**Kick-off: unmanned helicopter**

An armed-forces trials office wants an unmanned helicopter for observation and load-carrying trials, so that no crew is at risk. We will build two a year, each to a customer's order. This is a premium product: performance and safety come before price, but two a year will not pay for hard tooling.

**Flight**
- Take-off mass: 1,100 kg at most. Empty mass: 690 kg, including 30 kg of display shapes.
- Payload: 300 kg, shapes included, as 150 kg at a station under each wing.
- Hover at full mass at sea level, with fuel for two hours. The sites stock only avgas.
- Limit load 3.5 g, as in CS-27.
- Touchdown at 2 m/s on unprepared ground.
- If the engine stops, it must still come down under control.

**Fit**
- Rotor circle: 8 m at most.
- With the main blades off, it must fit a bay 8.5 m long, 3.4 m wide and 3.0 m high.
- The customer's camera turret hangs under the nose: 290 mm across, 19 kg, four M6 threads on a 200 mm circle. Its picture must stay steady.
- Electrical supply: 28 V.

**Safety on the ground**
- Crews work close to the tail while the machine runs.
- A person beside it, or the radio operator, must be able to stop the engine.
- An engine fire must not reach the fuel.

**Exhibitions**
The office also shows the aircraft. It needs three inert display shapes, one under each wing and one beside the right flank. They have no workings, wiring or release gear.

**Our shop**
We are a machine and sheet-metal shop with certified welders. We have no lay-up room or autoclave, and we cannot cut bevel gears.

## Design

## What a hover at 1,100 kg costs

The weight is 10.8 kN. A 7 m rotor sweeps 38.4 m², so the air moves down at √(10,800 / (2 × 1.225 × 38.4)) = 10.7 m/s. That is 116 kW in theory, and about 154 kW at a figure of merit of 0.75. A 6 m rotor would need 180 kW.

The sites have only avgas, which rules out a kerosene turbine. I take a bought flat-six piston engine of 260 hp: 686 N·m at 2,700 rpm, or 194 kW. Belt, gears and fan take about 5 %, the tail rotor another 8 %. That leaves 169 kW at the mast: too little for the 6 m rotor, and 15 kW above the estimate for the 7 m one, before the downwash on body and wings is counted.

Two stacked rotors would save the tail rotor's 15 kW. They also need a second hub and three more blades, 33 kg for the blades alone, and mass is the tightest target. One main rotor and a tail rotor win.

## Getting from 2,700 to 489 rpm

A single bevel stage would need a 66-tooth wheel, 462 mm across at module 7, and the heavy engine would sit in line with the tail shaft. Instead the engine lies 528 mm below that shaft. A toothed belt, 44 to 55 teeth, takes out the first 1.25, and a 12:53 bevel pair does the rest with a 371 mm wheel. The mast turns at 489 rpm with 3.3 kN·m rated; the hover asks for 3.0.

The belt runs at 27.7 m/s and pulls 194 kW / 27.7 = 7.0 kN over 90 mm of width. Its maker must confirm that rating in the warm air behind the cylinders. Four jack screws raise the engine 27 mm to put the belt on and lower it up to 23 mm to tighten it. A screwed strut carries the belt's pull past the rubber mounts. Both bevel sets are bought lapped.

## A head that lets the blades move

Each blade weighs about 10.9 kg and pulls 10.9 × 1.98 m × (51.2 rad/s)² = 57 kN at its root. Flap and lag hinges on 30 mm pins keep most of the bending out of the mast. The hub is 42CrMo4 steel; links and grips are machined from 7075.

Carbon blades would be lighter, but we cannot lay them up. Ours are a 6061 nose spar with 0.5 mm skins on foam. Six spars a year would not pay for an extrusion die, so each is milled from bar, in steps along a fixture. The blades have no twist, which costs some hover power.

Three rams tilt and lift the swashplate. Each gives at least 415 mm² × 7 N/mm² = 2.9 kN; a rig test must show what the blades ask.

## When the engine stops

A sprag freewheel in the upper sheave lets both rotors run on. The gearbox drives its own hydraulic pump: 4 cm³ × 2,160 rpm = 8.6 L/min for the rams, without the engine. Two computers each have their own coil in every servo valve, and a backup battery feeds them.

## A tail with people close by

Holding the hover torque takes 3.0 kN·m / 4.56 m = 0.66 kN of side thrust. A larger open rotor would do that with less power, but crews work there. Six blades therefore turn in an 860 mm duct, with about 5 mm at the tips. To save another die, the duct's lip is slit from a bent 50 × 1.5 mm tube. The yaw ram gives 4.3 kN at peak; I estimate 3 kN at full pitch. The pitch bearing wears quickly at that load, so its life and an inspection interval must be worked out before release.

## A cage to carry, sheet to cover

A load-bearing sheet shell would be lighter, but its sides must open for the engine and gearbox. So a welded S355 lattice, mostly 22 and 30 mm tube, carries the middle of the aircraft. Nose and tail are modules on four M10 bolts each. A folded steel pyramid braces the mast, because hinged blades can set the aircraft rocking on the ground. Whether it, the lag dampers and the landing struts prevent that is still to be calculated, then tried on a tether.

The skins are 1 mm 5052 sheet, pressed on soft tools, which suit two sets a year. The lattice plates are laser-cut, and the gear cases are milled from solid.

## 150 kg under each wing

At 3.5 g a station pulls 5.15 kN, 0.66 m outside the point where the wing spar leaves its socket. On a 50 × 4 mm tube that makes 3.4 kN·m / 6,160 mm³ = 550 N/mm² before the wing's own weight. S355 would yield, so the spars and the 60.3 × 5 mm tube that crosses the body are tempered 42CrMo4. The tube slides through welded sleeves and is never welded itself.

## Landing at 2 m/s

The touchdown brings 0.5 × 1,100 × 2² = 2.2 kJ. Bent spring legs could store it, but would throw it back and would not damp the rocking. Each skid hangs on two hinged legs with two oil-and-nitrogen struts of 69 mm stroke. I estimate that the landing uses 62 mm.

## Fuel in front, fire behind

The 195 L tank lies ahead of the engine. A 0.4 mm stainless wall with a silicone lip closes the whole section between them. The shut-off valve sits on the tank's side and closes without current.

A stop button on each flank and the radio's stop contact lie in series: any one of them shuts the fuel and earths both magnetos. With a button on the left only, someone on the right would first have to walk more than 2 m round the nose. Engine cables pass the wall through one grommet with a bore for each. Hoses to the rams run beside the gearbox, and the yaw ram's lines run under the tail shaft.

A fan on the crank draws air through the cylinders and two oil coolers. The engine's maker must confirm the oil's heat.

## A steady camera and inert shapes

The rotor shakes the nose at 489 / 60 = 8.15 Hz, and its three blades at three times that. The turret hangs from a 3 mm tray with a 40 mm front lip; I estimate its lowest mode at 11 Hz. That enlarges the 8.15 Hz shake 1 / (1 − (8.15 / 11)²) = 2.2 times. The display shapes are cedar, plywood and a plain tube, closed and without workings.

## Order of work

Weld and paint the lattice. Fit gearbox, engine, firewall and tank, then belt and fan, mast and head, tail, nose, covers, gear, wings and blades. Each blade is reamed with its own grip, and they stay a marked set. A door in the left flank reaches the oil, reservoir and belt.

## Check against the brief

- **Empty mass 690 kg:** missed. I estimate 793 kg; metal in place of laminate is the main cause.
- **300 kg with two hours' fuel:** missed. A hover burns about 177 kW × 0.3 kg/kWh = 53 kg/h, so 106 kg. Without the shapes, about 20 kg, 1,100 − 773 − 106 leaves about 220 kg.
- **Two hours on avgas:** met on paper; the tank holds 140 kg.
- **Hover at 1,100 kg:** not shown. The 9 % of torque in hand assumes a figure of merit of 0.75, is gone at 116 / 169 = 0.69, and leaves out the downwash on body and wings. Both have to be worked out for the untwisted blades before release, then tested.
- **150 kg a station, 3.5 g:** to be load-tested.
- **2 m/s touchdown:** to be drop-tested. For unprepared ground, the stroke used when one skid lands first has to be worked out too.
- **Descent without engine:** to be tested.
- **Rotor and bay:** met, at 7.0 m of the 8 m allowed, and 7.55 × 3.02 × 2.70 m in a bay of 8.5 × 3.4 × 3.0 m.
- **Turret:** interface met, with four M6 screws on a 200 mm circle; steadiness missed on paper, and to be tested.
- **28 V, inert shapes:** met. The alternator gives 70 A at 28 V, and the power board's fuse is 15 A; all three shapes are inert.
- **Two ways to stop:** met, with a button on each flank and the radio.
- **Crews near the tail:** missed. The duct covers the blade tips, but its two faces are open, so people must still keep clear of them.
- **Fire barrier:** in place; its sealing is to be tested.
- **Shop limits:** no lay-up and no bevel cutting, so met there. Hard tooling is only partly avoided: the tail blades need an extrusion die.
- **Price:** not costed.

## Next steps

None of this is in the model yet, and all of it holds up its release.

1. Fit hand-proof wire guards over both duct faces, and measure the thrust they cost. At full pitch the blades come within 1 mm of the outlet's edge, so a guard with 20 mm openings must stand 120 mm out from there (ISO 13857). Its frame, its hold on the duct and its mass at the tail have to be worked out.
2. Hang the turret on soft mounts, below 8.15 / √2 = 5.8 Hz, in a wider nose opening. Such mounts sag at least 7 mm under the turret, and 26 mm at 3.5 g; their damping, their stops and the turret's room have to be worked out.
3. Mill the hollow tail blades as two halves, bonded together, which saves their die. The bond's width and strength have to be worked out.
4. Ask the office: is 793 kg empty acceptable, with 220 kg for two hours or 300 kg for half an hour (27 kg of fuel)?

design.py (build123d, millimetres) builds the pieces and their assembly, and ends with product, the parts list, where each made piece names the folder of its shop programs. Its other words: bodies: what moves as one, the first standing still; joins: how the copies of a body hold; joints: a tree, each at 0 in the pose drawn; stops: copies that meet at the end of a range; loops: pins that close a linkage; couples: gears, screws, belts and cables; cables: drawn only; order: each copy with the way it comes from, and how far; show: about six seconds of the product at work; yearly: how many are made in a year; spec: the ratings, loads, sizes and flows of such a product; drives: what moves each axis; tools: tool points with their payload; balances: it walks, flies, swims or balances; tolerances: datums, sizes and fits that matter, by piece. Part 1 of 7:

FILE: design.py
"""ILX-27 unmanned helicopter. The nose points to -y, its left side is +x, and the mast stands over the origin."""

import math
from bisect import bisect
from functools import cache
from itertools import combinations

from build123d import *


# ---------------------------------------------------------------- fits and threads
SLIP, PRESS, BOND, LEAD_IN = 0.04, 0.04, 0.15, 0.5  # play off a shaft, interference of a seat (half for ball bearings), bond line, chamfer of turned edges
PITCH = {3: 0.5, 4: 0.7, 5: 0.8, 6: 1, 8: 1.25, 10: 1.5, 12: 1.75, 14: 2}
CLEAR = {3: 3.4, 4: 4.5, 5: 5.5, 6: 6.6, 8: 9, 10: 11, 12: 13.5, 16: 16.5}
SLEEVE_HOLE = {8: 14, 10: 16, 16: 22}
DOWEL_FIT, SHIM, CORD, CORD_GROOVE = 0.03, 0.5, 2.5, (3.4, 2)  # an O-ring's groove, wide and deep, squeezes it by a fifth
CUP_PRESS = 0.09  # the gearbox's cups go into heated aluminium, and are still tight at 90 C
QUILL_PLAY = 0.1  # off the quill's spigot, which swells over its front cup

# ---------------------------------------------------------------- skin
# Every cut edge of the shells, hatches and aerofoil skins is deburred and brushed to a round of 0.2 by hand, before painting; not drawn
SKIN, LAP, LAP_GAP, SEAM, FAIRING, CLINCH_HOLE = 1.0, 40, 0.25, 0.1, 0.06, 5.4
OVER = SKIN + LAP_GAP  # a cover lies this far outside the shells that it laps
HULL = [  # y, half width, keel, crown, fullness above and below, height of the widest line
    (-2375, 0, 714, 714, 2.3, 2.6, 714),
    (-2335, 162, 634, 790, 2.25, 2.6, 698),
    (-2180, 283, 552, 922, 2.2, 2.7, 680),
    (-1850, 386, 462, 1152, 2.35, 3.1, 690),
    (-1350, 484, 376, 1514, 2.85, 3.9, 795),
    (-750, 558, 338, 1812, 4.0, 4.8, 980),
    (200, 602, 348, 2000, 4.9, 5.4, 1165),
    (800, 572, 462, 1886, 4.7, 5.0, 1180),
    (1400, 462, 690, 1710, 4.2, 4.2, 1215),
    (2200, 292, 925, 1605, 3.5, 3.6, 1280),
    (3000, 192, 1114, 1588, 2.9, 3.0, 1360),
    (3460, 145, 1212, 1590, 2.6, 2.6, 1405),
    (3710, 128, 1218, 1625, 2.4, 2.4, 1435),
    (3960, 122, 1105, 1800, 2.3, 2.4, 1475),
    (4260, 116, 935, 2040, 2.8, 2.7, 1515),
    (4560, 106, 850, 2130, 3.6, 3.0, 1530),
    (4860, 90, 1000, 2045, 4.0, 3.6, 1540),
    (5080, 58, 1235, 1840, 3.6, 3.4, 1540),
    (5145, 27, 1400, 1680, 3.2, 3.1, 1540),
    (5160, 0, 1540, 1540, 3.0, 3.0, 1540),
]
NOSE_Y, END_Y = HULL[0][0], HULL[-1][0]
CAP_SEAM, NOSE_SEAM, BOOM_SEAM = -1850, -600, 1340
BELLY_SEAM = -23  # the covers come off above this angle round the section, while the belly stays on round the gear
HATCHES = {  # all in the left flank: the panel, the opening's y and angles, the least length of a degree there
    "hatch": ("nose", (-1680, -1080), (-12, 25), 6),  # avionics
    "door": ("cover", (-330, 620), (-8, 7), 20),  # oil, chip detector, reservoir and belt
    "front lid": ("boom", (2345, 2505), (8, 34), 6),  # the tail shaft's hangers
    "rear lid": ("boom", (3295, 3435), (10, 42), 3.8),
}
SEAM_STRAPS = {  # bonded inside, across the crown (90) or keel (-90), from frame to frame: panel, from y, to y, angle, degrees to each side
    "cap_strap": ("cap", -2300, -1895, 90, 4),
    "front_nose_crown_strap": ("nose", -1753, -1031, 90, 2.5),
    "front_nose_keel_strap": ("nose", -1753, -1031, -90, 2.5),
    "rear_nose_crown_strap": ("nose", -1001, -565, 90, 2),
    "rear_nose_keel_strap": ("nose", -1001, -565, -90, 2),
    "front_cover_strap": ("cover", -550, -230, 90, 2.5),
    "rear_cover_strap": ("cover", 180, 1295, 90, 2.5),
    "front_keel_strap": ("belly", -495, 550, -90, 2.5),
    "rear_keel_strap": ("belly", 700, 1295, -90, 2.5),
    "front_boom_crown_strap": ("boom", 1366, 2275, 90, 3.5),
    "front_boom_keel_strap": ("boom", 1366, 2275, -90, 3.5),
    "middle_boom_crown_strap": ("boom", 2305, 3225, 90, 5),
    "middle_boom_keel_strap": ("boom", 2305, 3225, -90, 5),
    "rear_boom_crown_strap": ("boom", 3255, 3700, 90, 8),  # the fin bridges the seam behind it
    "rear_boom_keel_strap": ("boom", 3255, 3700, -90, 8),
}
PANELS = {  # from y, to y, how far outside the hull's lines, from and to what angle
    "cap": (NOSE_Y, CAP_SEAM, OVER, -90, 90),
    "nose": (CAP_SEAM - LAP, NOSE_SEAM + LAP, 0, -90, 90),
    "cover": (NOSE_SEAM, BOOM_SEAM, OVER, BELLY_SEAM + 0.05, 90),
    "belly": (NOSE_SEAM, BOOM_SEAM, OVER, -90, BELLY_SEAM),
    "strap": (NOSE_SEAM + LAP + 5, BOOM_SEAM - LAP - 5, LAP_GAP - BOND, BELLY_SEAM - 3, BELLY_SEAM + 3),
    "boom": (BOOM_SEAM - LAP, END_Y, 0, -90, 90),
    "brow": (-1430, -690, SKIN + BOND, 30, 85),
}
for name, (panel, (front, rear), (low, high), degree) in HATCHES.items():  # before they are trimmed
    PANELS[name] = (front - LAP, rear + LAP, PANELS[panel][2] + OVER, low - 42 / degree, high + 42 / degree)
for name, (panel, front, rear, angle, reach) in SEAM_STRAPS.items():
    PANELS[name] = (front, rear, PANELS[panel][2] - SKIN - BOND, angle - reach, angle + reach)
CAP_SCREWS = [(CAP_SEAM - LAP / 2, a) for a in (-70, -25, 25, 70)]  # y, angle round the section
NOSE_SCREWS = [(NOSE_SEAM + LAP / 2, a) for a in (-84, -50, -20, 0, 20, 50, 84)]
BOOM_SCREWS = [(BOOM_SEAM - LAP / 2, a) for a in (-84, -45, 0, 45, 84)]
STRAP_SCREWS = [(-250 + 320 * k, BELLY_SEAM + 1.5) for k in range(5)]
CROWN_SCREW = (CAP_SEAM - LAP / 2, 88.5)
HATCH_SCREWS = {
    name: [(front - 15 + (rear - front + 30) * k / gaps, a) for k in range(gaps + 1) for a in (low - 15 / degree, high + 15 / degree)]
    for name, (_, (front, rear), (low, high), degree) in HATCHES.items()
    for gaps in [math.ceil((rear - front) / 320)]
}
SEAM_SCREWS = {  # the right cover and belly come off, so they are screwed to these straps
    name: [(y, math.copysign(88.7, SEAM_STRAPS[name][3])) for y in row]
    for name, row in (("front_cover_strap", (-500, -380)), ("rear_cover_strap", (330, 620, 910, 1200)), ("front_keel_strap", (-360, -80, 200, 480)), ("rear_keel_strap", (780, 1100)))
}
DRAINS = {"nose": (-640, -86), "belly": (-535, -86)}  # spilt fuel leaves ahead of the firewall
WHIP_AT, SATELLITE_AT, STATIC_PORT_AT, ANTENNA_HOLE = (-1460, 43), (-800, 66), (-840, 26), 12.3
NOSE_SLOT = ((-1400, -1250), (725, 1040))  # y and z
BROW = [(100, -895), (285, -850), (472, -725), (455, -1160), (263, -1385), (100, -1390)]  # x and y of the two covers on the nose's upper corners
FILLER_AT, FILLER_D = (-680, 15), 70  # flush fuel cap, on the left flank
INLETS, INLET = [-295 + 75 * k for k in range(12)], (50, (1040, 1250))  # cooling air enters through the door
DOOR_POST = (130, 155)  # a strip of the cover, between two inlets, backs the door
AIR_OUTLET = ((-1, 375), (556, 694))  # x and y of the fan case's notch in the belly
COLLAR_Y, COLLAR_TOP, COLLAR_R, COLLAR_FLARE, MAST_HOLE = -25, 2092, 155, 33, 400
BULKHEAD, FLANGE = 3, 24
NOSE_FRAME_Y, BOOM_FRAMES_Y, ARM_FRAMES_Y, FRAME_SHEET = -1780, (2300, 3250), (3810, 4050), 2

# Aerofoils: leading edge at the root and at the tip (span, chordwise, up), chords, thickness over chord
WING = ((540, 0, 0), (1510, 142, -53), 585, 420, 0.16)
WING_AT = Pos(0, -298, 1518) * Rot(-14, 0, 0)
WING_RIBS, RIB, RIB_GAP = (700, 1270, 1504), 6, 0.06  # the gap is the least bond line of a square-cut edge
ROOT_RIB_HOLES = ((240, 55), (310, 48), (372, 40), (424, 30))  # they lighten it: chordwise place, diameter
FIN = ((0, 0, 0), (1135, 976, 0), 945, 530, 0.11)
FIN_AT = Pos(0, 3664, 1560) * Rot(0, -90, 0)
FIN_RIBS, FIN_SPAR = (640, 1129), ((411.2, 896, 0), (1128, 1130, 0))
STABILISER = ((-1000, 0, 0), (1000, 0, 0), 370, 370, 0.12)
STABILISER_AT = Pos(0, 3400, 1345) * Rot(4, 0, 0)
STABILISER_RIBS, STABILISER_SPAR_Y, SPAR_D = (-1000, -86, 80, 994), 110, 30
PYLON_X, PYLON_T, PYLON_LOW, PYLON_Y, PYLON_BOLTS = 1276, 45, 1215, (-410, 450), ((0, 1392), (55, 1379))
RACK_H, RACK_SCREWS, RACK_POSTS = 40, (-230, 250), (-140, 60)
STORE_D, POD_D, DUMMY_GRIP, COUNTERBORE = 105, 190, 65, (16, 65.9)
PYLON_POCKETS = [(-385, -250, 33, 150), (-210, -30, 180, 132), (-15, 70, 126, 112), (85, 230, 110, 94), (270, 434, 90, 74)]  # from, to, heights
PYLON_FLOOR = 5  # a thirty-sixth of the widest pocket's span
PYLON_CORNER = 8.5  # of the pockets
GUARD, GUARD_D, GUARD_FRAME = [(4020, 1130), (4130, 1130), (4570, 765), (4950, 750)], 16, Pos(0, 4405, 1020) * Rot(74, 0, 0)
LINES_Z, LINES_DUCT_Z, LINES_HOLE = -85, -60, 32  # the yaw ram's lines run under the tail shaft, in grommets

# ---------------------------------------------------------------- drive line: its frame has the bevel gears' apex as origin
MAST_TILT, APEX_Z, CRANK_Z, TAIL_Y = 2, 1380, -528, 4563
ALONG, ACROSS, FLIP = Rot(-90, 0, 0), Rot(0, 90, 0), Rot(180, 0, 0)  # lay a piece's z along y, along x, downward
DRIVE = Pos(0, 0, APEX_Z) * Rot(MAST_TILT, 0, 0)
SHAFT, ENGINE = DRIVE * ALONG, DRIVE * Pos(0, 0, CRANK_Z)
CRANK, TAIL = ENGINE * ALONG, DRIVE * Pos(0, TAIL_Y, 0) * ACROSS
# 2700 rpm x 44/55 x 12/53 = 489 rpm at the mast
ENGINE_RPM, ENGINE_NM = 2700, 686
BELT_PITCH, BELT_TEETH, BELT_W = 14, 125, 90  # a toothed belt with carbon cords
BELT_CORDS, BELT_BACK, BELT_PLAY = 1.4, 4.2, 0.2  # its pitch line and its back above a sheave's tips; its teeth's play in the grooves
SHEAVE_TEETH, SHEAVE_Y, SHEAVE_W, SHEAVE_FACE, SHEAVE_FLANGE, CLUTCH_DRUM = (44, 55), 400, 125, 104, (210, 4), 178
SHEAVE_D = [teeth * BELT_PITCH / math.pi for teeth in SHEAVE_TEETH]
SHEAVE_GROOVE, SHEAVE_TIP_R = (6.2, 4.74, 9.3), 1.65  # H14M of ISO 13050: depth, radius of the bottom, angle of the flanks
SHEAVE_RECESS = (140, 214, 45)  # between these diameters, and deep
MAIN_BEVEL, TAIL_BEVEL = (7, 12, 53, 56), (4, 15, 29, 21)  # module, teeth of pinion and wheel, face width
PUMP_BEVEL = (5.4, *MAIN_BEVEL[1:3], 12)  # the pump's pinion runs on the toe of the same crown wheel
CRANK_PCD, CRANK_PILOT, CRANK_THREAD, CRANK_LUG = 120.65, 57.15, (12.7, 1.27), (19.05, 6)  # SAE AS127 type 2, with 1/2-20 UNF in six drive lugs
LUG_HOLE = 19.25  # the pilot alone centres the clutch shaft, and the six screws grip for four times the engine's torque
CLUTCH_Y, CLUTCH_BORE, FAN_PCD, FAN_D, FAN_EYE, FAN_W = (432, 529), 160, 100, 500, 390, 95
CASE_D, CASE_BORE, CASE_Z, CASE_PCD, CASE_FACE, CASE_SCREWS = 406, 382, (-84, 65), 394, 219, 12
SUMP_Z, LID_Z, CROWN_Z, CROWN_PCD, SUMP_FLOOR, LID_RIB_Z = -101, 74, (-58, -42), 120, 10, 24
CROWN_HOLE = 12.5  # the spigot alone centres the crown wheel, and its eight screws grip for 5000 N m
SPIGOT_Z, CASE_SEALS, QUILL_SEAL, FOOT_DOWEL = (-70, 56), (-77, 60.5), 211, 4
OIL_RETURN, OIL_FILLER, PICKUP_Z, PINION_BEARING, FREEWHEEL_PCD = (-50, 155), (139, 80), -43, (45, 100, 38.25), 126
WELL_BORE, WELL_Z, WELL_SEAL, WELL_FLANGE, WELL_HALF, WELL_PORT_X = 140, -165, -106.5, (196, 5), 73.5, 16
WELL_SCREWS = [(x, y) for x in (-84, 84) for y in (-30, 30)]
QUILL_D, QUILL_Y, QUILL_PCD, QUILL_FLANGE, FREEWHEEL_D, COUPLING_Y = 112, (192, 385), 132, 150, 110, (545, 635)
QUILL_WAIST, QUILL_BACK, QUILL_JET_Y, QUILL_DRAIN_Y = (104, 305), 120, 318, 371  # the waist's diameter and end; the diameter behind it
PUMP_FACE, PUMP_PILOT, PUMP_PCD, PUMP_SHAFT = 211, 80, 109, (20, 44)  # ISO 3019-2, flange 80 A2
GEARBOX_FEET = [(x, y) for y in (-100, 100) for x in (-140, 140)]
ENGINE_FEET = [(x, y) for y in (-270, 250) for x in (-250, 250)]
TANK_FEET = [(x, y) for y in (-880, -660) for x in (-300, 300)]
HOOD_Z, HOOD_SCREWS, BAFFLE_Y, BAFFLE_SCREWS = 224, [(0, -200), (0, 200)], 310, [(-90, -50), (90, -50)]
SHROUD_END, TANK_NECK, BAFFLE_SHELF, HOOD_TAB = 530, (250, -680), 63, 120
SHROUD_SIDE, BELT_SLOT = [(100, -214), (397.5, 83.5), (397.5, HOOD_Z - 0.5)], (95, 118)  # x and z of the shroud's inside; x of the slots in the hood
FAN_LID_PCD, FAN_PILLARS, SCROLL_W = 526, [(-270, -190), (270, -190)], 120
SCROLL_START, SCROLL = (365, -490), [(490, 325, 180), (5, 268, 90), (15, 12, -90), (205, 0, 0)]  # from the outlet's outer edge: straight, radius, angle
COOLER_AT, COOLER = (200, -195), (220, 200, 40)
ENGINE_COOLER_AT, ENGINE_COOLER, ENGINE_OIL_Y, ENGINE_OIL_Z = (-290, -215), (180, 160, 80), -355, (-10, 50)  # the engine's oil cooler, and its ports in the accessory case
RESERVOIR_X, MOUNT_H, EXHAUST, EXHAUST_Z, EXHAUST_SCREWS, EXHAUST_FLANGE, TAILPIPE = 300, 40, (-130, -80), -270, 104, 124, (76, 1.5, 325)
JACK_Y, JACK_FOOT, JACK_PIN, JACK_FORK = 345, 240, 92, 24  # belt strut: its nuts above the crank, its pin under the shaft
JACK_POST, JACK_SOCKET = (26, 85), 16.2  # the strut's post: its diameter, and its foot above the crank
# The engine stands on four jack screws. They raise it level to put the belt on, and lower it level to take the belt up
BELT_SLACK, BELT_TAKE_UP, MOUNT_LIFT, MOUNT_SEAT = 27, 23, 38, (40, 4)
TAIL_SHAFT_D, TAIL_SHAFT_Y = 30, (595, TAIL_Y - 189)

# ---------------------------------------------------------------- lattice, in the drive line's frame
# At the limit load, 3.5 g at 1100 kg with full torque, the S355 stays under yield; the 42CrMo4 wing tube stands at 470 and the spars at 580 N/mm2
SIDE, KEEL, DECK, ROOF, HOOPS, HOOP_R, ROOF_X = 450, -830, -141, 430, (-520, 410), 180, 190
TUBE, KEEL_TUBE, DECK_TUBE, BRACE = (30, 1.5), (30, 2.5), (30, 3), (22, 1)
WING_TUBE, WING_TUBE_AT, WING_SLEEVE, WING_PINS_X, WING_PIN_DIP = (60.3, 5), (-154, 110), (66, 405, 475), (420, 622), 20
BEARER, DECK_BEARER, POST, GEAR_BEAM, REAR_BEAM_WALL = (40, 40, 1.5), (50, 80, 2.5), (30, 30, 1.5), (50, 100, 2), 3
NOSE_BOLTS_Z, TAIL_X, TAIL_POST_Y, BOOM_BOLTS_Z = (680, 1310), 250, 1340, (915, 1590)
FIREWALL_SCREWS = [(x, z) for z in (-735, -570, -170, 190) for x in (-412, 412)]
SUPPORT_SHIM, SUPPORT_HOLE, SUPPORT_WASHER = 1.5, 14, (10.5, 30, 2.5)  # the support can shift 2 each way
SUPPORT_TOP, SUPPORT_T, SUPPORT_R, SUPPORT_SLOPE, SUPPORT_HALF, SUPPORT_END, SUPPORT_BOLT_Y = 620, 3, 6, 55, 90, 265, 240

# ---------------------------------------------------------------- landing gear: x and z on the left side
GEAR_Y, LEG_PIVOT, STRUT_TOP, STRUT_FOOT = (-1000, 500), (510, 370), (630, 545), (905, 175)
SKID_X, SKID, SKID_Y, SKID_R, SKID_RISE, SKID_TIP, SKID_LEAN = 1022, (76, 1.5), (-1620, 805), 230, 29, 470, 20
LEG, STAY, GEAR_RANGE = (40, 5), (22, 1.5), (-12, 8)  # it stands in mid stroke, so that the struts damp ground resonance
SADDLE_T, SADDLE_LENGTH, SADDLE_DIP = 4, 100, 5  # a half shell spreads each leg's load over the skid's thin wall; its middle lies this many degrees below the leg
SADDLE_D = SKID[0] + 2 * (BOND + SADDLE_T)
# Flanged bushes locate each skid in its front bracket. The rear eye and the struts' eyes float 2.5 each way, which takes up the scatter of the welded frames
GEAR_EYE_W, GEAR_END_PLAY, LEG_BUSH, BUSH_FLANGE_D, BUSH_SHANK = 45, 0.6, (16.05, 20.05), 32, 22
STRUT_BORE, STRUT_ROD, PISTON_Z, STRUT_MOUTH, STRUT_EYE, GLAND_SEALS = 46, 36, (158, 178), 290, 36, (244, 256)
PAD_X, PAD_Z, PAD_BOLTS, CHEEK_T, RAIL_SCREWS = 480, (460, 630), (482, 608), 4, [(600, 470), (600, 606)]
DUMMY_X, DUMMY_Z, RAIL_TOP, CRADLES_Y = -722, 785, 690, (-930, -620)

# ---------------------------------------------------------------- mast, swashplate and head
MAST_D, MAST_BORE, MAST_Z, MAST_BOLTS, SPLINE = 70, 52, (230, 1222), (252, 282, 312), (1, 67)
HUB_Z, HUB_H, HUB_HOLES, SPLINE_PLAY, FORK_W, LINK_W, PIN_D = 1160, 80, 96, 0.16, 92, 50, 30
HINGE_BUSH, PIN_PLAY, SPINDLE_END = (36, 24), 0.06, 170  # each blade pulls with 63 kN; pressing a bush in takes up to 0.03 of the play
FLAP_R, LAG_R, FLAP_GAP, LAG_GAP, EYE = 100, 75, 38, 32, 56  # mast to flap pin to lag pin; each pin to its stop face
# Degrees. The rams give 0 to 14 of collective together with 10 of swashplate tilt; pitch and tilt have room beyond that
DROOP, FLAP_UP, LAG_STOP, MID_PITCH, BLADE_PITCH, CYCLIC = 8, 25, 10, 7, 21, 13.5
AZIMUTH, LAGS = -77.5, (-2.5, 4, 0)
HORN, HORN_T, HORN_SCREWS, HORN_FLAT, DAMPER_Y, DAMPER_X = (-75, 155), 22, (186, 213), 39, -78, 41
DAMPER_POST, DAMPER_PISTON = (32, 18), 68  # the post's diameters at the spindle and at the ball; from that ball to the piston's middle
GRIP_X, GRIP_PCD, GRIP_FLAT, GRIP_SLOT, GRIP_HOLLOW, BLADE_BOLTS = 78, 75, 30, 34, (30, 262), (320, 362)
CHORD, BLADE_RATIO, BLADE_X, BLADE_LENGTH = 200, 0.12, 290, 3032
SPAR_MIDDLE, ROOT_HOLE = 16, 15  # the bolts and the pitch axis lie this far ahead of the quarter chord, on the spar's centroid
DOUBLER_Y, DOUBLER_TAPER, DOUBLER_TIP = (-20, 40), (400, 720), (-8, 4, 12.75)  # it tapers between these x, to this span of y and this height
BLADE_SKIN, BLADE_ARC, SPAR_BACK, SPAR_LIP = 0.5, [(-10, 12.18), (-45, 11.16), (-150, 0.55)], -6, (-26, 2)  # about the quarter chord; the lip's end and thickness
SWASH_Z, GUIDE_D, GUIDE_PCD, RING_DROP, RETAINER_PCD, RETAINER_T = 935, 80, 130, 34, (130, 190), 5
RAM_R, RAM_ANGLES, RAM_EYE_Z, RAM_STROKE, RAM_SCREW_Y, RAM_VALVE = 115, (330, 90, 210), 350, 39, 28, (58, 210)
BALL_D, BALL_HALF, ROD_END, PITCH_LINK = 19, 12, 32, 245
STAR_R, STAR_LEAD, SCISSOR_LEAD = 184, 57, 89
SCISSOR_HINGE, SCISSOR_ARM, SCISSOR_LINK, SCISSOR_BALL = 62, 80, 120, 130
SCISSOR_RISE = math.sqrt(SCISSOR_LINK**2 - (SCISSOR_HINGE + SCISSOR_ARM - SCISSOR_BALL) ** 2)
COLLAR_WALL, DOG_POINT = 10, (5.5, 4)

# ---------------------------------------------------------------- tail rotor: z along its axis, the way the air leaves
DUCT_R, DUCT_WALL, DUCT_LIP, DUCT_Z = 430, 1.5, 25, (-110, 150)
TAIL_BLADES, TAIL_PITCH, TAIL_RANGE, TAIL_CHORD, TAIL_TIP, TAIL_PLANE = 6, 10, 30, 56, 424, 122  # blade count and chord
TAIL_HUB_R, TAIL_POCKET, TAIL_HUB_Z, CRANK_ARM, TAIL_BOLTS, SPIDER_PIN_R = 100, 77, (74, 94, 157), 14, (112, 130), 41
TAIL_STEM, TAIL_THRUST, TAIL_FLAT, SPIDER_BEARING, SPIDER_PCD = 20, (35, 4), 8, (20, 47, 20.6), 57  # each blade pulls with 15 kN
TAIL_SPLINE, TAIL_SPLINE_PLAY = (1, 22), 0.06  # it takes 36 N m in a hover, and 180 N m for a moment at full pitch
TAIL_CASE, TAIL_FACE, TAIL_COVER_PCD, TAIL_QUILL_PCD, GEAR_ROOM, COVER_SEAT = 138, -60, 86, 142, (122, 38), 72
GEAR_BEARING, TAIL_BEARING = (30, 62, 23.8), (25, 47, 12)  # double rows beside the teeth, a single row at each far end
GEAR_SEATS, TAIL_SEAT, TAIL_TOP, YAW_Z = (-46, -124), 62, 79, -90  # the bearings' inner faces; the outer faces of the case and its cover
ARM, ARM_END, ARM_SCREW_Y, ARM_COLLAR, ARM_FLANGE, ARM_PCD, ARM_COLLAR_Z = (70, 3), -78, -102, (88, 38), (118, 12), 102, 26

# ---------------------------------------------------------------- nose bay
TURRET_Y, TURRET_Z, TURRET_D, TURRET_PCD = -2110, 375, 290, 200
TRAY_Z, TRAY_T, TRAY_W, TRAY_FRONT, TRAY_FLANGE = 640, 3, 400, -2215, 45
TRAY_LIP, TRAY_RIM = (376, 40), (20, 40)  # the lip that stiffens the tray over the turret, wide and high; the seat that a window leaves each box at its sides and ends
TRAY_WINDOWS = [((-60, 5), (-1690, -1550)), ((40, 120), (-1650, -1590)), ((-150, 150), (-1535, -1495)), ((-150, 150), (-1750, -1710)), ((-35, 45), (-1940, -1810))]
AVIONICS = {  # width, length, height, places on the tray
    "Battery": (250, 180, 180, [(-70, -1160)]),
    "Fuse box": (110, 180, 70, [(130, -1160)]),
    "Flight computer": (140, 180, 80, [(-95, -1390), (95, -1390)]),
    "Backup battery": (100, 150, 90, [(-125, -1620)]),
    "Radio": (110, 120, 50, [(-100, -1890)]),
    "Inertial unit": (90, 100, 60, [(100, -1890)]),
}
BOARD, BOARD_AT, BOARD_HOLES, BOARD_LIFT = (120, 100, 1.6), (80, -1620), (110, 90), 9
BOARD_PLUGS = {  # along the front and the rear edge
    **{name: (-40 + 16 * k, -40) for k, name in enumerate(("radio", "inertial", "turret", "computer A", "computer B", "radio stop"))},
    **{name: (-40 + 16 * k, 40) for k, name in enumerate(("backup", "main", "boost pump", "fuel valve", "magnetos", "button"))},
}
STOP_AT = (-1320, 35)  # flush ground stop buttons, one on each flank

BULKHEAD_Y = GEAR_Y[0] - GEAR_BEAM[0] / 2  # rear face of the nose bulkhead
BOOM_Y = TAIL_POST_Y + BEARER[0] / 2  # front face of the boom bulkhead
SIDES = (1, -1)
SUB = Mode.SUBTRACT


# ================================================================ places
def point(frame, x=0, y=0, z=0):
    return (frame * Pos(x, y, z)).position


def way(frame, x=0, y=0, z=0):
    return point(frame, x, y, z) - frame.position


def facing(origin, z, x=None):
    """A place at origin with its z along z, and its x as near to x as can be."""
    z = Vector(z).normalized()
    return Location(Plane(origin=origin, x_dir=Vector(x) - z * z.dot(Vector(x)) if x else None, z_dir=z))


def circle_of(pcd, count, z=0, start=0):
    return [Rot(0, 0, start + 360 * k / count) * Pos(pcd / 2, 0, z) for k in range(count)]


def solve(too_far, low, high):
    """Where between low and high too_far turns true."""
    for _ in range(22):
        middle = (low + high) / 2
        low, high = (low, middle) if too_far(middle) else (middle, high)
    return high


UP, AFT, LEFT = way(DRIVE, z=1), way(DRIVE, y=1), Vector(1, 0, 0)


# ================================================================ features, used inside BuildPart
def steps(z, *lands):
    """Corners (r, z) of a stepped round that starts at z; each land is (diameter, z where it ends)."""
    corners = []
    for d, end in lands:
        corners += [(d / 2, z), (d / 2, end)]
        z = end
    return corners


def turned(outside, inside=None, plane=Plane.XZ, edge=LEAD_IN):
    """Revolves the section between two lists of corners; square outer corners get a lead-in."""
    corners = outside + (inside or [(0, outside[0][1]), (0, outside[-1][1])])[::-1]
    section = []
    for a, b, c in zip(corners[-1:] + corners, corners, corners[1:] + corners[:1]):
        before, after = Vector(b) - Vector(a), Vector(c) - Vector(b)
        square = before.normalized().cross(after.normalized()).Z > 0.99
        if edge and b[0] and square and min(before.length, after.length) > 2.2 * edge:
            section += [Vector(b) - before.normalized() * edge, Vector(b) + after.normalized() * edge]
        else:
            section.append(Vector(b))
    revolve(plane * Face(Wire.make_polygon(section)), Axis(plane.origin, plane.y_dir))


def grooved(d, play, z, end):
    """The lands of a spigot for a bore d, with an O-ring's groove at z."""
    width, depth = CORD_GROOVE
    return (d - play, z - width / 2), (d - 2 * depth, z + width / 2), (d - play, end)


def drilled(places, d, depth):
    """Holes that start at each place and run along its -z."""
    with Locations(*places):
        Cylinder(d / 2, depth, align=(Align.CENTER, Align.CENTER, Align.MAX), mode=SUB)


def lead_in(part, *rims):
    """Chamfers the circles of these diameters and heights."""
    circles = part.edges().filter_by(GeomType.CIRCLE)
    chamfer([e for e in circles for d, z in rims if abs(2 * e.radius - d) < 0.01 and abs(e.arc_center.Z - z) < 0.01], LEAD_IN)


def sunk(places, d, depth):
    """Blind holes that end in a drill's point."""
    drilled(places, d, depth)
    with Locations([place * Pos(0, 0, -depth) for place in places]):
        Cone(0, d / 2, d / 2 / math.tan(math.radians(59)), align=(Align.CENTER, Align.CENTER, Align.MAX), mode=SUB)


def tapped(places, d, depth):
    """Blind threads, with the tap drill three pitches deeper."""
    drilled(places, d, depth)
    drilled(places, round(d - PITCH[d], 1), depth + 3 * PITCH[d])


def block(x, y, z, mode=Mode.ADD):
    with Locations((sum(x) / 2, sum(y) / 2, sum(z) / 2)):
        Box(abs(x[1] - x[0]), abs(y[1] - y[0]), abs(z[1] - z[0]), mode=mode)


def rod(a, b, d, mode=Mode.ADD):
    run = Vector(b) - Vector(a)
    with Locations(facing(a, run)):
        Cylinder(d / 2, run.length, align=(Align.CENTER, Align.CENTER, Align.MIN), mode=mode)


def both(half):
    return (-half, half)


def outline(corners, radius=0):
    """A flat face through corners, rounded by radius."""
    face = Face(Wire.make_polygon(corners))
    face = face if face.normal_at().Z > 0 else Face(Wire.make_polygon(corners[::-1]))
    return face.fillet_2d(radius, face.vertices()) if radius else face


def stock_section(size):
    """Round tube (d, wall) or box section (w, h, wall)."""
    with BuildSketch() as section:
        if len(size) == 2:
            Circle(size[0] / 2)
            Circle(size[0] / 2 - size[1], mode=SUB)
        else:
            w, h, wall = size
            RectangleRounded(w, h, 2 * wall)
            RectangleRounded(w - 2 * wall, h - 2 * wall, wall, mode=SUB)
    return section.sketch


def bent(corners, radius, section):
    """Sweeps a section along straight runs joined by bends."""
    with BuildLine() as path:
        FilletPolyline(*corners, radius=radius)
    sweep(facing(corners[0], Vector(corners[1]) - Vector(corners[0])) * section, path.wire())


def ring(bore, d, length, edge=LEAD_IN):
    with BuildPart() as part:
        turned(steps(0, (d, length)), steps(0, (bore, length)), edge=edge)
    return part.part


def mirrored(piece, plane=Plane.YZ):
    with BuildPart() as part:
        mirror(piece, plane)
    return part.part


def flank(module, teeth, shift, backlash):
    """Points (radius, half angle) up an involute tooth of 20 degrees."""
    pitch, pressure = module * teeth / 2, math.radians(20)
    base, root, tip = pitch * math.cos(pressure), pitch + module * (shift - 1.25), pitch + module * (shift + 1)
    half = (module * (math.pi / 2 + 2 * shift * math.tan(pressure)) - backlash) / (2 * pitch) + math.tan(pressure) - pressure
    rolled = [(r, math.acos(min(base / r, 1))) for r in (root + (tip - root) * k / 4 for k in range(5))]
    return [(r, half - math.tan(a) + a) for r, a in rolled]


def bevel_gear(pair, wheel, back, phase, toward):
    """The pinion or wheel of a pair about z. Its apex is the origin, its back lies toward +z or -z, a tooth at phase."""
    module, small, large, face = pair
    teeth, mate, shift = (large, small, -0.3) if wheel else (small, large, 0.3)
    cone, reach = math.atan2(teeth, mate), module * math.hypot(teeth, mate) / 2
    toe, virtual = 1 - face / reach, teeth / math.cos(cone)

    def on_heel(rise, across=0):
        return Vector(reach * math.sin(cone) + rise * math.cos(cone), across, toward * (reach * math.cos(cone) - rise * math.sin(cone)))

    side = [(r * math.cos(a) - module * virtual / 2, r * math.sin(a)) for r, a in flank(module, virtual, shift, 0.04 * module)]
    sections = []
    for size in (0.995, toe + 0.005):
        left, right = ([on_heel(rise, s * half) * size for rise, half in side] for s in SIDES)
        foot = [on_heel(side[0][0] - module / 2, s * side[0][1] * 0.8) * size for s in SIDES]
        base = Wire.make_polygon([right[0], foot[1], foot[0], left[0]], close=False)
        sections.append(Wire([Edge.make_spline(left), Edge.make_line(left[-1], right[-1]), Edge.make_spline(right[::-1]), *base.edges()]))
    root = on_heel(module * (shift - 1.25))
    rim = [(0, root.Z * toe), (root.X * toe, root.Z * toe), (root.X, root.Z), (root.X, back), (0, back)]
    revolve(Plane.XZ * outline(rim), Axis.Z)
    with PolarLocations(0, teeth, phase):
        add(Solid.make_loft(sections, True))


# ================================================================ the hull's lines
def station(y):
    """0 at the nose to pi at the tail: even steps of it crowd toward the round ends."""
    return math.acos(1 - 2 * (y - NOSE_Y) / (END_Y - NOSE_Y))


@cache
def battens():
    """The stations, and each column of HULL with the curvatures of the cubic spline through it."""
    knots = [station(row[0]) for row in HULL]
    gaps, columns = [b - a for a, b in zip(knots, knots[1:])], []
    for v in list(zip(*HULL))[1:]:
        bend = [0.0] * len(v)
        for i in list(range(1, len(gaps))) * 30:
            kink = (v[i + 1] - v[i]) / gaps[i] - (v[i] - v[i - 1]) / gaps[i - 1]
            bend[i] = (6 * kink - gaps[i - 1] * bend[i - 1] - gaps[i] * bend[i + 1]) / (2 * (gaps[i - 1] + gaps[i]))
        columns.append((v, bend))
    return knots, columns


@cache
def hull_row(u):
    knots, columns = battens()
    k = min(max(bisect(knots, u) - 1, 0), len(knots) - 2)
    gap = knots[k + 1] - knots[k]
    t = (u - knots[k]) / gap
    return [(1 - t) * v[k] + t * v[k + 1] - t * (1 - t) * gap**2 / 6 * ((2 - t) * m[k] + (1 + t) * m[k + 1]) for v, m in columns]


def hull_line(u, angle):
    """The point at station u; angle runs from -90 at the keel over the left flank to 90 at the crown."""
    half, keel, crown, above, below, widest = hull_row(u)
    s, c = math.sin(math.radians(angle)), math.cos(math.radians(angle))
    full = 2 * (2 ** (0.5 - 2 / (above + below + (above - below) * math.tanh(2 * s))) - 1)
    x, z = c * (1 + full * s * s), s * (1 + full * c * c)
    y = NOSE_Y + (END_Y - NOSE_Y) * (1 - math.cos(u)) / 2
    return Vector(half * x, y, widest + (crown - keel) / 2 * z + ((crown + keel) / 2 - widest) * z * z)


def hull_normal(u, angle):
    here = hull_line(u, angle)
    return (hull_line(u + 1e-5, angle) - here).normalized().cross(hull_line(u, angle + 0.001) - here).normalized()


def hull_point(u, angle, out):
    """The point that lies out beyond the lines; away from the tips it keeps its station's y."""
    here = hull_line(u, angle)
    if math.sin(u) < 1e-6:
        return here - Vector(0, out * math.cos(u), 0)
    normal = hull_normal(u, angle)
    across = Vector(normal.X, normal.Y * math.exp(-((math.sin(u) / 0.2) ** 2)), normal.Z)
    return here + across * (out / across.dot(normal))


def on_hull(y, angle, out, side=1):
    """A place on the skin, with its z pointing out."""
    at, normal = hull_line(station(y), angle), hull_normal(station(y), angle)
    at += normal * out + Vector(SEAM, 0, 0)
    return facing((side * at.X, at.Y, at.Z), (side * normal.X, normal.Y, normal.Z))


def above_hull(p):
    """How far p lies outside the lines."""
    u, p = station(min(p.Y, END_Y - 1)), Vector(abs(p.X) - SEAM, p.Y, p.Z)
    widest = hull_row(u)[5]

    def bearing(q):
        return math.atan2(q.Z - widest, q.X)

    angle = solve(lambda a: bearing(hull_line(u, a)) > bearing(p), -90, 90)
    return (p - hull_line(u, angle)).dot(hull_normal(u, angle))


def landed(inside, outside, out):
    """How far along the line from inside to outside it leaves the skin."""
    return solve(lambda t: above_hull(inside + (outside - inside) * t) > out, 0, 1)


def hull_face(y0, y1, out, low, high):
    u0, u1 = station(y0), station(y1)
    count, around = round((u1 - u0) / 0.025), max(round((high - low) / 4), 4)
    angles = [low + (high - low) * k / around for k in range(around + 1)]
    net = [[hull_point(u0 + (u1 - u0) * k / count, a, out) + Vector(SEAM, 0, 0) for a in angles] for k in range(count + 1)]
    return Face.make_surface_from_array_of_points(net, 0.02, None, 3, 3)


def ruled_face(first, second):
    return Face.make_surface_from_curves(*(Edge.make_spline(row, parameters=list(range(len(row)))) for row in (first, second)))


def between(inner, outer):
    """The sheet between two faces."""
    rims = [Face.make_surface_from_curves(a, b) for a, b in zip(inner.edges(), outer.edges()) if a.length > 0.1]
    return Solid(Shell([inner, outer, *rims])).fix()


def faired(skin):
    """Sets a large skin's modelling tolerance to FAIRING, which keeps its mesh light; no size changes."""
    for corner in skin.vertices():
        corner.wrapped.TShape().UpdateTolerance(FAIRING)
    return skin


def punched(openings):
    """Cuts openings: (place, diameter, reach each way), or (axis, corners on the next two axes, radius, span)."""
    tools = []
    for opening in openings:
        if len(opening) == 3:
            place, d, reach = opening
            tools.append(Solid.make_cylinder(d / 2, 2 * reach, Plane(place).offset(-reach)))
        else:
            axis, corners, radius, (start, end) = opening
            plane = {"X": Plane.YZ, "Z": Plane.XY}[axis].offset(start)
            tools.append(Solid.extrude(plane * outline(corners, radius), plane.z_dir * (end - start)))
    if tools:
        add(tools, mode=SUB)


def oblong(u, v):
    return [(u[0], v[0]), (u[1], v[0]), (u[1], v[1]), (u[0], v[1])]


def foil(chord, ratio, out=0.0, count=24):
    """The upper side of a NACA four-digit section as (along, up), from nose to tail, moved out along its normal."""

    def at(t):
        s = 1 - math.cos(t * math.pi / 2)
        root = math.sqrt(2) * math.sin(t * math.pi / 4)
        return Vector(s, 5 * ratio * (0.2969 * root - 0.126 * s - 0.3516 * s**2 + 0.2843 * s**3 - 0.1036 * s**4)) * chord

    moved = [at(t) + Vector(0, 0, out).cross((at(t + 1e-5) - at(t - 1e-5)).normalized()) for t in (k / count for k in range(count + 1))]
    return [(p.X, p.Y) for p in moved]


def foil_row(surface, span, out, side=1):
    root, tip, root_chord, tip_chord, ratio = surface
    t = (span - root[0]) / (tip[0] - root[0])
    nose = Vector(root) + (Vector(tip) - Vector(root)) * t
    chord = root_chord + (tip_chord - root_chord) * t
    return [nose + Vector(0, y, side * (z + SEAM * (1 - y / chord / 5))) for y, z in foil(chord, ratio, out)]


def foil_face(upper, lower):
    """The flat face inside two sides that share their nose, with a blunt tail."""
    return Face(Wire([Edge.make_spline(upper[::-1] + lower[1:]), Edge.make_line(lower[-1], upper[-1])]))


def standing(rows, place, out):
    """A ruled sheet from rows(wall) = (foot, top), trimmed where it stands on the hull."""
    cuts = [max(landed(point(place, *a), point(place, *b), out) for a, b in pair) for pair in zip(zip(*rows(0)), zip(*rows(SKIN)))]
    return between(*(ruled_face([a + (b - a) * t for a, b, t in zip(*rows(wall), cuts)], rows(wall)[1]) for wall in (0, SKIN)))


def foil_rows(surface, side):
    return lambda wall: [foil_row(surface, end[0], wall, side) for end in surface[:2]]


def collar_rows(wall):
    rows = []
    for drop in (220, 0):
        r = COLLAR_R + drop * math.tan(math.radians(COLLAR_FLARE)) + wall / math.cos(math.radians(COLLAR_FLARE))
        rows.append([Vector(SEAM, COLLAR_Y, COLLAR_TOP - drop) + Vector(r, 0, 0).rotate(Axis.Z, a) for a in range(-90, 91, 10)])
    return rows


# ================================================================ skins
def stabiliser_slot():
    """In (y, z): the stabiliser's section with its bond line."""
    upper, lower = (foil_row(STABILISER, 0, SKIN + BOND + 0.05, s) for s in SIDES)
    tail = [p + Vector(0, 1, 0) for p in (upper[-1], lower[-1])]
    return [(p.Y, p.Z) for p in (point(STABILISER_AT, *q) for q in upper[:-1] + tail + lower[-2::-1])]


def hatch_corners(name, front, rear, lap=0):
    """In (y, z): an opening, or with a lap its hatch. The long edges follow the rows of screws."""
    (low, high), degree = HATCHES[name][2:]
    row = [front - lap, *(y for y, _ in HATCH_SCREWS[name][::2] if front < y < rear), rear + lap]
    return [(y, hull_line(station(y), a).Z) for a, ys in ((low - lap / degree, row), (high + lap / degree, row[::-1])) for y in ys]


def openings(panel, side):
    """What is pierced in the left half of a panel, or in the right half before it is mirrored."""

    def screws(row, d):
        return [(on_hull(y, a, PANELS[panel][2]), d, 6) for y, a in row if PANELS[panel][3] < a < PANELS[panel][4]]

    def gear_window(y):
        return ("X", oblong((y - 33, y + 33), (425, PAD_Z[1] + 4)), 3, (300, 700))

    service, seam = [], screws([at for row in SEAM_SCREWS.values() for at in row], CLEAR[4]) * (side < 0)
    for name in (name for name in HATCHES if HATCHES[name][0] == panel and side > 0):
        ends = sorted(HATCHES[name][1] + DOOR_POST * (name == "door"))
        service += [("X", hatch_corners(name, *bay), 40, (80, 700)) for bay in zip(ends[::2], ends[1::2])] + screws(HATCH_SCREWS[name], CLINCH_HOLE)
    cap_screws, drain = CAP_SCREWS + [CROWN_SCREW] * (side > 0), screws([DRAINS[panel]] if panel in DRAINS else [], 10)
    if panel == "cap":
        return screws(cap_screws, CLEAR[4]) + [(Pos(0, TURRET_Y, 540), TURRET_D + 6, 100)]
    if panel == "nose":
        stop, filler = (on_hull(*STOP_AT, 0), 22.3, 6), (on_hull(*FILLER_AT, 0), FILLER_D + 6, 10)
        fittings = [stop] + screws([WHIP_AT], ANTENNA_HOLE) + ([filler] if side > 0 else screws([SATELLITE_AT, STATIC_PORT_AT], ANTENNA_HOLE))
        return screws(cap_screws + NOSE_SCREWS, CLINCH_HOLE) + [gear_window(GEAR_Y[0])] + service + fittings + drain
    if panel in HATCHES:
        slots = {"hatch": [(oblong(*NOSE_SLOT), 50)], "door": [(oblong((y, y + INLET[0]), INLET[1]), 20) for y in INLETS]}
        return screws(HATCH_SCREWS[panel], CLEAR[4]) + [("X", corners, radius, (250, 700)) for corners, radius in slots.get(panel, ())]
    if panel in SEAM_STRAPS:
        return [(on_hull(*at, 0, -1), CLINCH_HOLE, 6) for at in SEAM_SCREWS.get(panel, ())]
    if panel == "brow":
        return []
    if panel == "strap":
        return screws(STRAP_SCREWS, CLINCH_HOLE)
    if panel == "belly":
        outlet = ("Z", oblong(*AIR_OUTLET), 1, (300, 550)) if side > 0 else (DRIVE * Pos(-EXHAUST[0], EXHAUST[1], -1030), EXHAUST_FLANGE + 16, 60)
        return screws(NOSE_SCREWS + BOOM_SCREWS, CLEAR[4]) + [gear_window(GEAR_Y[1]), outlet] + seam + drain
    if panel == "cover":
        passes = [(Pos(0, COLLAR_Y, 1980), MAST_HOLE, 100), (DRIVE * Pos(590, *WING_TUBE_AT) * ACROSS, WING_TUBE[0] + 6, 50)]
        return screws(NOSE_SCREWS + BOOM_SCREWS + STRAP_SCREWS, CLEAR[4]) + passes + service + seam
    duct = 2 * (DUCT_R + (DUCT_WALL if side > 0 else 2 * DUCT_LIP) + BOND)
    return screws(BOOM_SCREWS, CLINCH_HOLE) + service + [
        (TAIL, duct, 200),
        ("X", stabiliser_slot(), 0, (50, 250)),
        (FIN_SPAR_AT * Pos(0, 0, 165), SPAR_D + 1, 40),
        ("Z", oblong((-1, 10), (4400, 4500)), 1, (800, 950)),
    ]


@cache
def panel_sheet(panel):
    y0, y1, out, *angles = PANELS[panel]
    return between(hull_face(y0, y1, out, *angles), hull_face(y0, y1, out + SKIN, *angles))

def hull_panel(panel, side):
    sheet, cuts = panel_sheet(panel), openings(panel, side)
    with BuildPart() as part:
        add(sheet)
        punched(cuts)
    return faired(part.part if side > 0 else mirrored(part.part))


def make_left_nose_cap():
    return hull_panel("cap", 1)


def make_right_nose_cap():
    return hull_panel("cap", -1)


def make_left_nose_shell():
    return hull_panel("nose", 1)


def make_right_nose_shell():
    return hull_panel("nose", -1)


def make_left_cover():
    return hull_panel("cover", 1)


def make_right_cover():
    return hull_panel("cover", -1)


def hatch(name):
    sheet = hull_panel(name, 1)
    with BuildPart() as part:
        add(sheet)
        extrude(Plane.YZ * outline(hatch_corners(name, *HATCHES[name][1], 30), 12), 700, mode=Mode.INTERSECT)
    return faired(part.part)


def make_nose_hatch():
    return hatch("hatch")


@cache
def make_left_brow_cover():
    """Bonded on the nose shell"""
    sheet = panel_sheet("brow")
    with BuildPart() as part:
        add(sheet)
        extrude(outline(BROW, 55), COLLAR_TOP, mode=Mode.INTERSECT)
    return faired(part.part)


def make_right_brow_cover():
    return faired(mirrored(make_left_brow_cover()))


def make_service_door():
    return hatch("door")


def make_front_boom_lid():
    return hatch("front lid")


def make_rear_boom_lid():
    return hatch("rear lid")


def make_cap_strap():
    return hull_panel("cap_strap", 1)


def make_front_nose_crown_strap():
    return hull_panel("front_nose_crown_strap", 1)


def make_front_nose_keel_strap():
    return hull_panel("front_nose_keel_strap", 1)


def make_rear_nose_crown_strap():
    return hull_panel("rear_nose_crown_strap", 1)


def make_rear_nose_keel_strap():
    return hull_panel("rear_nose_keel_strap", 1)


def make_front_cover_strap():
    return hull_panel("front_cover_strap", 1)


def make_rear_cover_strap():
    return hull_panel("rear_cover_strap", 1)


def make_front_keel_strap():
    return hull_panel("front_keel_strap", 1)


def make_rear_keel_strap():
    return hull_panel("rear_keel_strap", 1)


def make_front_boom_crown_strap():
    return hull_panel("front_boom_crown_strap", 1)


def make_front_boom_keel_strap():
    return hull_panel("front_boom_keel_strap", 1)


def make_middle_boom_crown_strap():
    return hull_panel("middle_boom_crown_strap", 1)


def make_middle_boom_keel_strap():
    return hull_panel("middle_boom_keel_strap", 1)


def make_rear_boom_crown_strap():
    return hull_panel("rear_boom_crown_strap", 1)


def make_rear_boom_keel_strap():
    return hull_panel("rear_boom_keel_strap", 1)


def make_left_belly():
    return hull_panel("belly", 1)


def make_right_belly():
    return hull_panel("belly", -1)


def make_left_belly_strap():
    return hull_panel("strap", 1)


def make_right_belly_strap():
    return hull_panel("strap", -1)


def make_left_boom_shell():
    return hull_panel("boom", 1)


def make_right_boom_shell():
    return hull_panel("boom", -1)


def standing_skin(rows, place, out, cuts=()):
    with BuildPart() as part:
        add(standing(rows, place, out))
        punched(cuts)
    return faired(part.part)


@cache
def make_left_collar():
    return standing_skin(collar_rows, Pos(), OVER + SKIN + BOND)


def make_right_collar():
    return mirrored(make_left_collar())


@cache
def make_right_fin_skin():
    return standing_skin(foil_rows(FIN, 1), FIN_AT, SKIN + BOND)


def make_left_fin_skin():
    return mirrored(make_right_fin_skin(), Plane.XY)


def wing_openings(side):
    """Ways for the keys to the wing bolt; below, a slot for the pylon's lug."""
    lug = [point(WING_AT.inverse(), 0, y, 1360).Y for y in (PYLON_BOLTS[0][0] - 26, PYLON_BOLTS[1][0] + 28)]
    slot = ("Z", oblong((PYLON_X - 1, PYLON_X + PYLON_T + 1), lug), 1, (-150, 0))
    key_way = ("Z", oblong((WING_PINS_X[1] - 11, WING_PINS_X[1] + 11), (182, 224) if side > 0 else (62, 98)), 10, both(150))
    return [key_way] + [slot] * (side < 0)


@cache
def make_left_wing_top():
    return standing_skin(foil_rows(WING, 1), WING_AT, OVER + SKIN + 1, wing_openings(1))


@cache
def make_left_wing_bottom():
    return standing_skin(foil_rows(WING, -1), WING_AT, OVER + SKIN + 1, wing_openings(-1))


def make_right_wing_top():
    return mirrored(make_left_wing_top())


def make_right_wing_bottom():
    return mirrored(make_left_wing_bottom())


# ================================================================ ribs, spars and frames
FIN_SPAR_AT = facing(point(FIN_AT, *FIN_SPAR[0]), point(FIN_AT, *FIN_SPAR[1]) - point(FIN_AT, *FIN_SPAR[0]), LEFT)
WING_SPAR = [point(DRIVE, x, *WING_TUBE_AT) for x in (440, 665)] + [point(WING_AT, 1300, 220.5, -40)]
WING_SPAR_SIZE, WING_SPAR_R = (50, 4), 150


def rib(surface, span, spar=None, d=0):
    """A rib from span to span + RIB, flat in (chordwise, up); the spar, from point to point, passes through it."""
    rows = [[foil_row(surface, x, -RIB_GAP, side) for x in (span, span + RIB)] for side in SIDES]
    sweep_back = rows[0][1][0].Y - rows[0][0][0].Y
    drop = abs(rows[0][1][0].Z - rows[0][0][0].Z)
    middle = (rows[0][0][0].Z + rows[1][1][0].Z) / 2
    half = [(b.Y, min(a.Z - rows[0][0][0].Z, b.Z - rows[0][1][0].Z) + SEAM - drop / 2 - sweep_back * k / 400) for k, (a, b) in enumerate(zip(*rows[0]))]
    half = [(half[0][0], 0)] + [p for p in half[1:] if p[1] > 2]
    with BuildPart() as part:
        extrude(foil_face(*([Vector(y, middle + side * z) for y, z in half] for side in SIDES)), RIB, (0, 0, 1))
        if spar:
            run = Vector(spar[1]) - Vector(spar[0])
            centre = Vector(spar[0]) + run * ((span + RIB / 2 - Vector(spar[0]).X) / run.X)
            slant = math.hypot(run.Y, run.Z) / run.X
            with BuildSketch(), Locations((centre.Y, centre.Z)):
                if slant:
                    SlotOverall(d * math.hypot(1, slant) + RIB * slant + BOND, d + BOND, math.degrees(math.atan2(run.Z, run.Y)))
                else:
                    Circle((d + BOND) / 2)
            extrude(amount=RIB, mode=SUB)
    return part.part


def wing_rib(span):
    return rib(WING, span, [point(WING_AT.inverse(), *p) for p in WING_SPAR[1:]], WING_SPAR_SIZE[0])


def make_wing_root_rib():
    plate = wing_rib(WING_RIBS[0])
    with BuildPart() as part:
        add(plate)
        for y, d in ROOT_RIB_HOLES:
            drilled([(y, plate.bounding_box().center().Y, RIB)], d, RIB)
    return part.part


def make_pylon_rib():
    """Steel, welded to the spar: the pylon's load passes no bond."""
    plate, bolts = wing_rib(WING_RIBS[1]), [point(WING_AT.inverse(), 0, *p) for p in PYLON_BOLTS]
    with BuildPart() as part:
        add(plate)
        drilled([(p.Y, p.Z, RIB) for p in bolts], CLEAR[8], RIB)
        block((bolts[1].Y + 45, 700), both(100), (0, RIB), SUB)
    return part.part


def make_wing_tip_rib():
    return rib(WING, WING_RIBS[2])


def make_left_wing_spar():
    with BuildPart() as part:
        bent(WING_SPAR, WING_SPAR_R, stock_section(WING_SPAR_SIZE))
        drilled([facing(node(*WING_TUBE_AT, WING_PINS_X[1]) + WING_PIN * 30, WING_PIN)], 10.1, 60)
    return part.part


def make_right_wing_spar():
    return mirrored(make_left_wing_spar())


def pylon_plate(thickness):
    """Flat in (y, z); its top follows the wing's underside, and its lug reaches up beside the rib."""
    under = [point(WING_AT, *p) for p in foil_row(WING, PYLON_X + PYLON_T, SKIN + 1.5, -1)]
    (front, front_z), (rear, rear_z) = PYLON_BOLTS
    with BuildPart() as part:
        with BuildSketch() as side:
            with BuildLine():
                top = Spline([(p.Y, p.Z) for p in under[3:]])
                Polyline(top @ 1, (PYLON_Y[1], 1305), (PYLON_Y[1], PYLON_LOW), (PYLON_Y[0], PYLON_LOW), (PYLON_Y[0], 1245), top @ 0)
            make_face()
            add(outline([(front - 18, 1300), (rear + 18, 1300), (rear + 18, rear_z + 11), (front - 18, front_z + 20)]))
            fillet([v for v in side.vertices() if front - 19 < v.X < rear + 19], 5.5)
            fillet([v for v in side.vertices() if v.X in PYLON_Y], 12)
        extrude(amount=thickness)
        drilled([(*p, thickness) for p in PYLON_BOLTS], CLEAR[8], thickness)
    return part.part


def make_pylon_side():
    return pylon_plate(SKIN)


def make_pylon():
    """Pocketed from one side, which a bonded sheet closes."""
    plate = pylon_plate(PYLON_T - SKIN)
    with BuildPart() as part:
        add(plate)
        for front, rear, front_high, rear_high in PYLON_POCKETS:
            extrude(Pos(0, PYLON_LOW, PYLON_FLOOR) * outline([(front, 12), (rear, 12), (rear, rear_high), (front, front_high)], PYLON_CORNER), PYLON_T, mode=SUB)
        tapped([facing((y, PYLON_LOW, PYLON_T / 2), (0, -1, 0)) for y in RACK_SCREWS], 10, 28)
    return part.part


def make_fin_rib():
    return rib(FIN, FIN_RIBS[0], FIN_SPAR, SPAR_D)


def make_fin_tip_rib():
    return rib(FIN, FIN_RIBS[1])


def make_stabiliser_rib():
    return rib(STABILISER, 0, [(x, STABILISER_SPAR_Y, 0) for x in (0, 1)], SPAR_D)


def make_stabiliser_tip():
    return rib(STABILISER, 0)


NOSE_ROD, NOSE_ROD_LENGTHS = (11, 1), (540, 900)  # bedded in epoxy, it joins an aerofoil's two skins along their leading edge


def make_nose_rod():
    return ring(NOSE_ROD[0] - 2 * NOSE_ROD[1], NOSE_ROD[0], NOSE_ROD_LENGTHS[0], 0)


def make_stabiliser_nose_rod():
    return ring(NOSE_ROD[0] - 2 * NOSE_ROD[1], NOSE_ROD[0], NOSE_ROD_LENGTHS[1], 0)


def in_nose(surface, span, side=Vector):
    """The place of a nose rod that starts at span."""
    root, tip = Vector(surface[0]), Vector(surface[1])
    along = (tip - root).normalized()
    return facing(side(root + along * ((span - root.X) / along.X) + Vector(-along.Y, along.X).normalized() * (NOSE_ROD[0] / 2 + SEAM)), side(along))


def make_stabiliser_bearer():
    """Flat in (y, z). It spans two boom frames, and the stabiliser is bonded in its slot."""
    with BuildPart() as part:
        with BuildSketch():
            add(outline(oblong((BOOM_FRAMES_Y[1] + FRAME_SHEET + BOND, ARM_FRAMES_Y[0] - BOND), (1305, 1410))))
            add(outline(stabiliser_slot()), mode=SUB)
        extrude(amount=RIB)
        drilled([(y, 1357.5, RIB) for y in (3295, 3360)], 50, RIB)
    return part.part


def make_fin_foot():
    """A socket for the fin's spar, about its axis; it is bonded on top of the duct."""
    with BuildPart() as part:
        block(both(22), both(35), (-20, 40))
        drilled([FIN_SPAR_AT.inverse() * TAIL * Pos(0, 0, 30)], 2 * (DUCT_R + DUCT_WALL + BOND / 2), 60)
        drilled([(0, 0, 40)], SPAR_D + BOND, 60)
    return part.part


def make_stabiliser_skin():
    with BuildPart() as part:
        add(between(*(ruled_face(*foil_rows(STABILISER, 1)(wall)) for wall in (0, SKIN))))
    return faired(part.part)


def shaft_z(y):
    return APEX_Z + y * math.tan(math.radians(MAST_TILT))
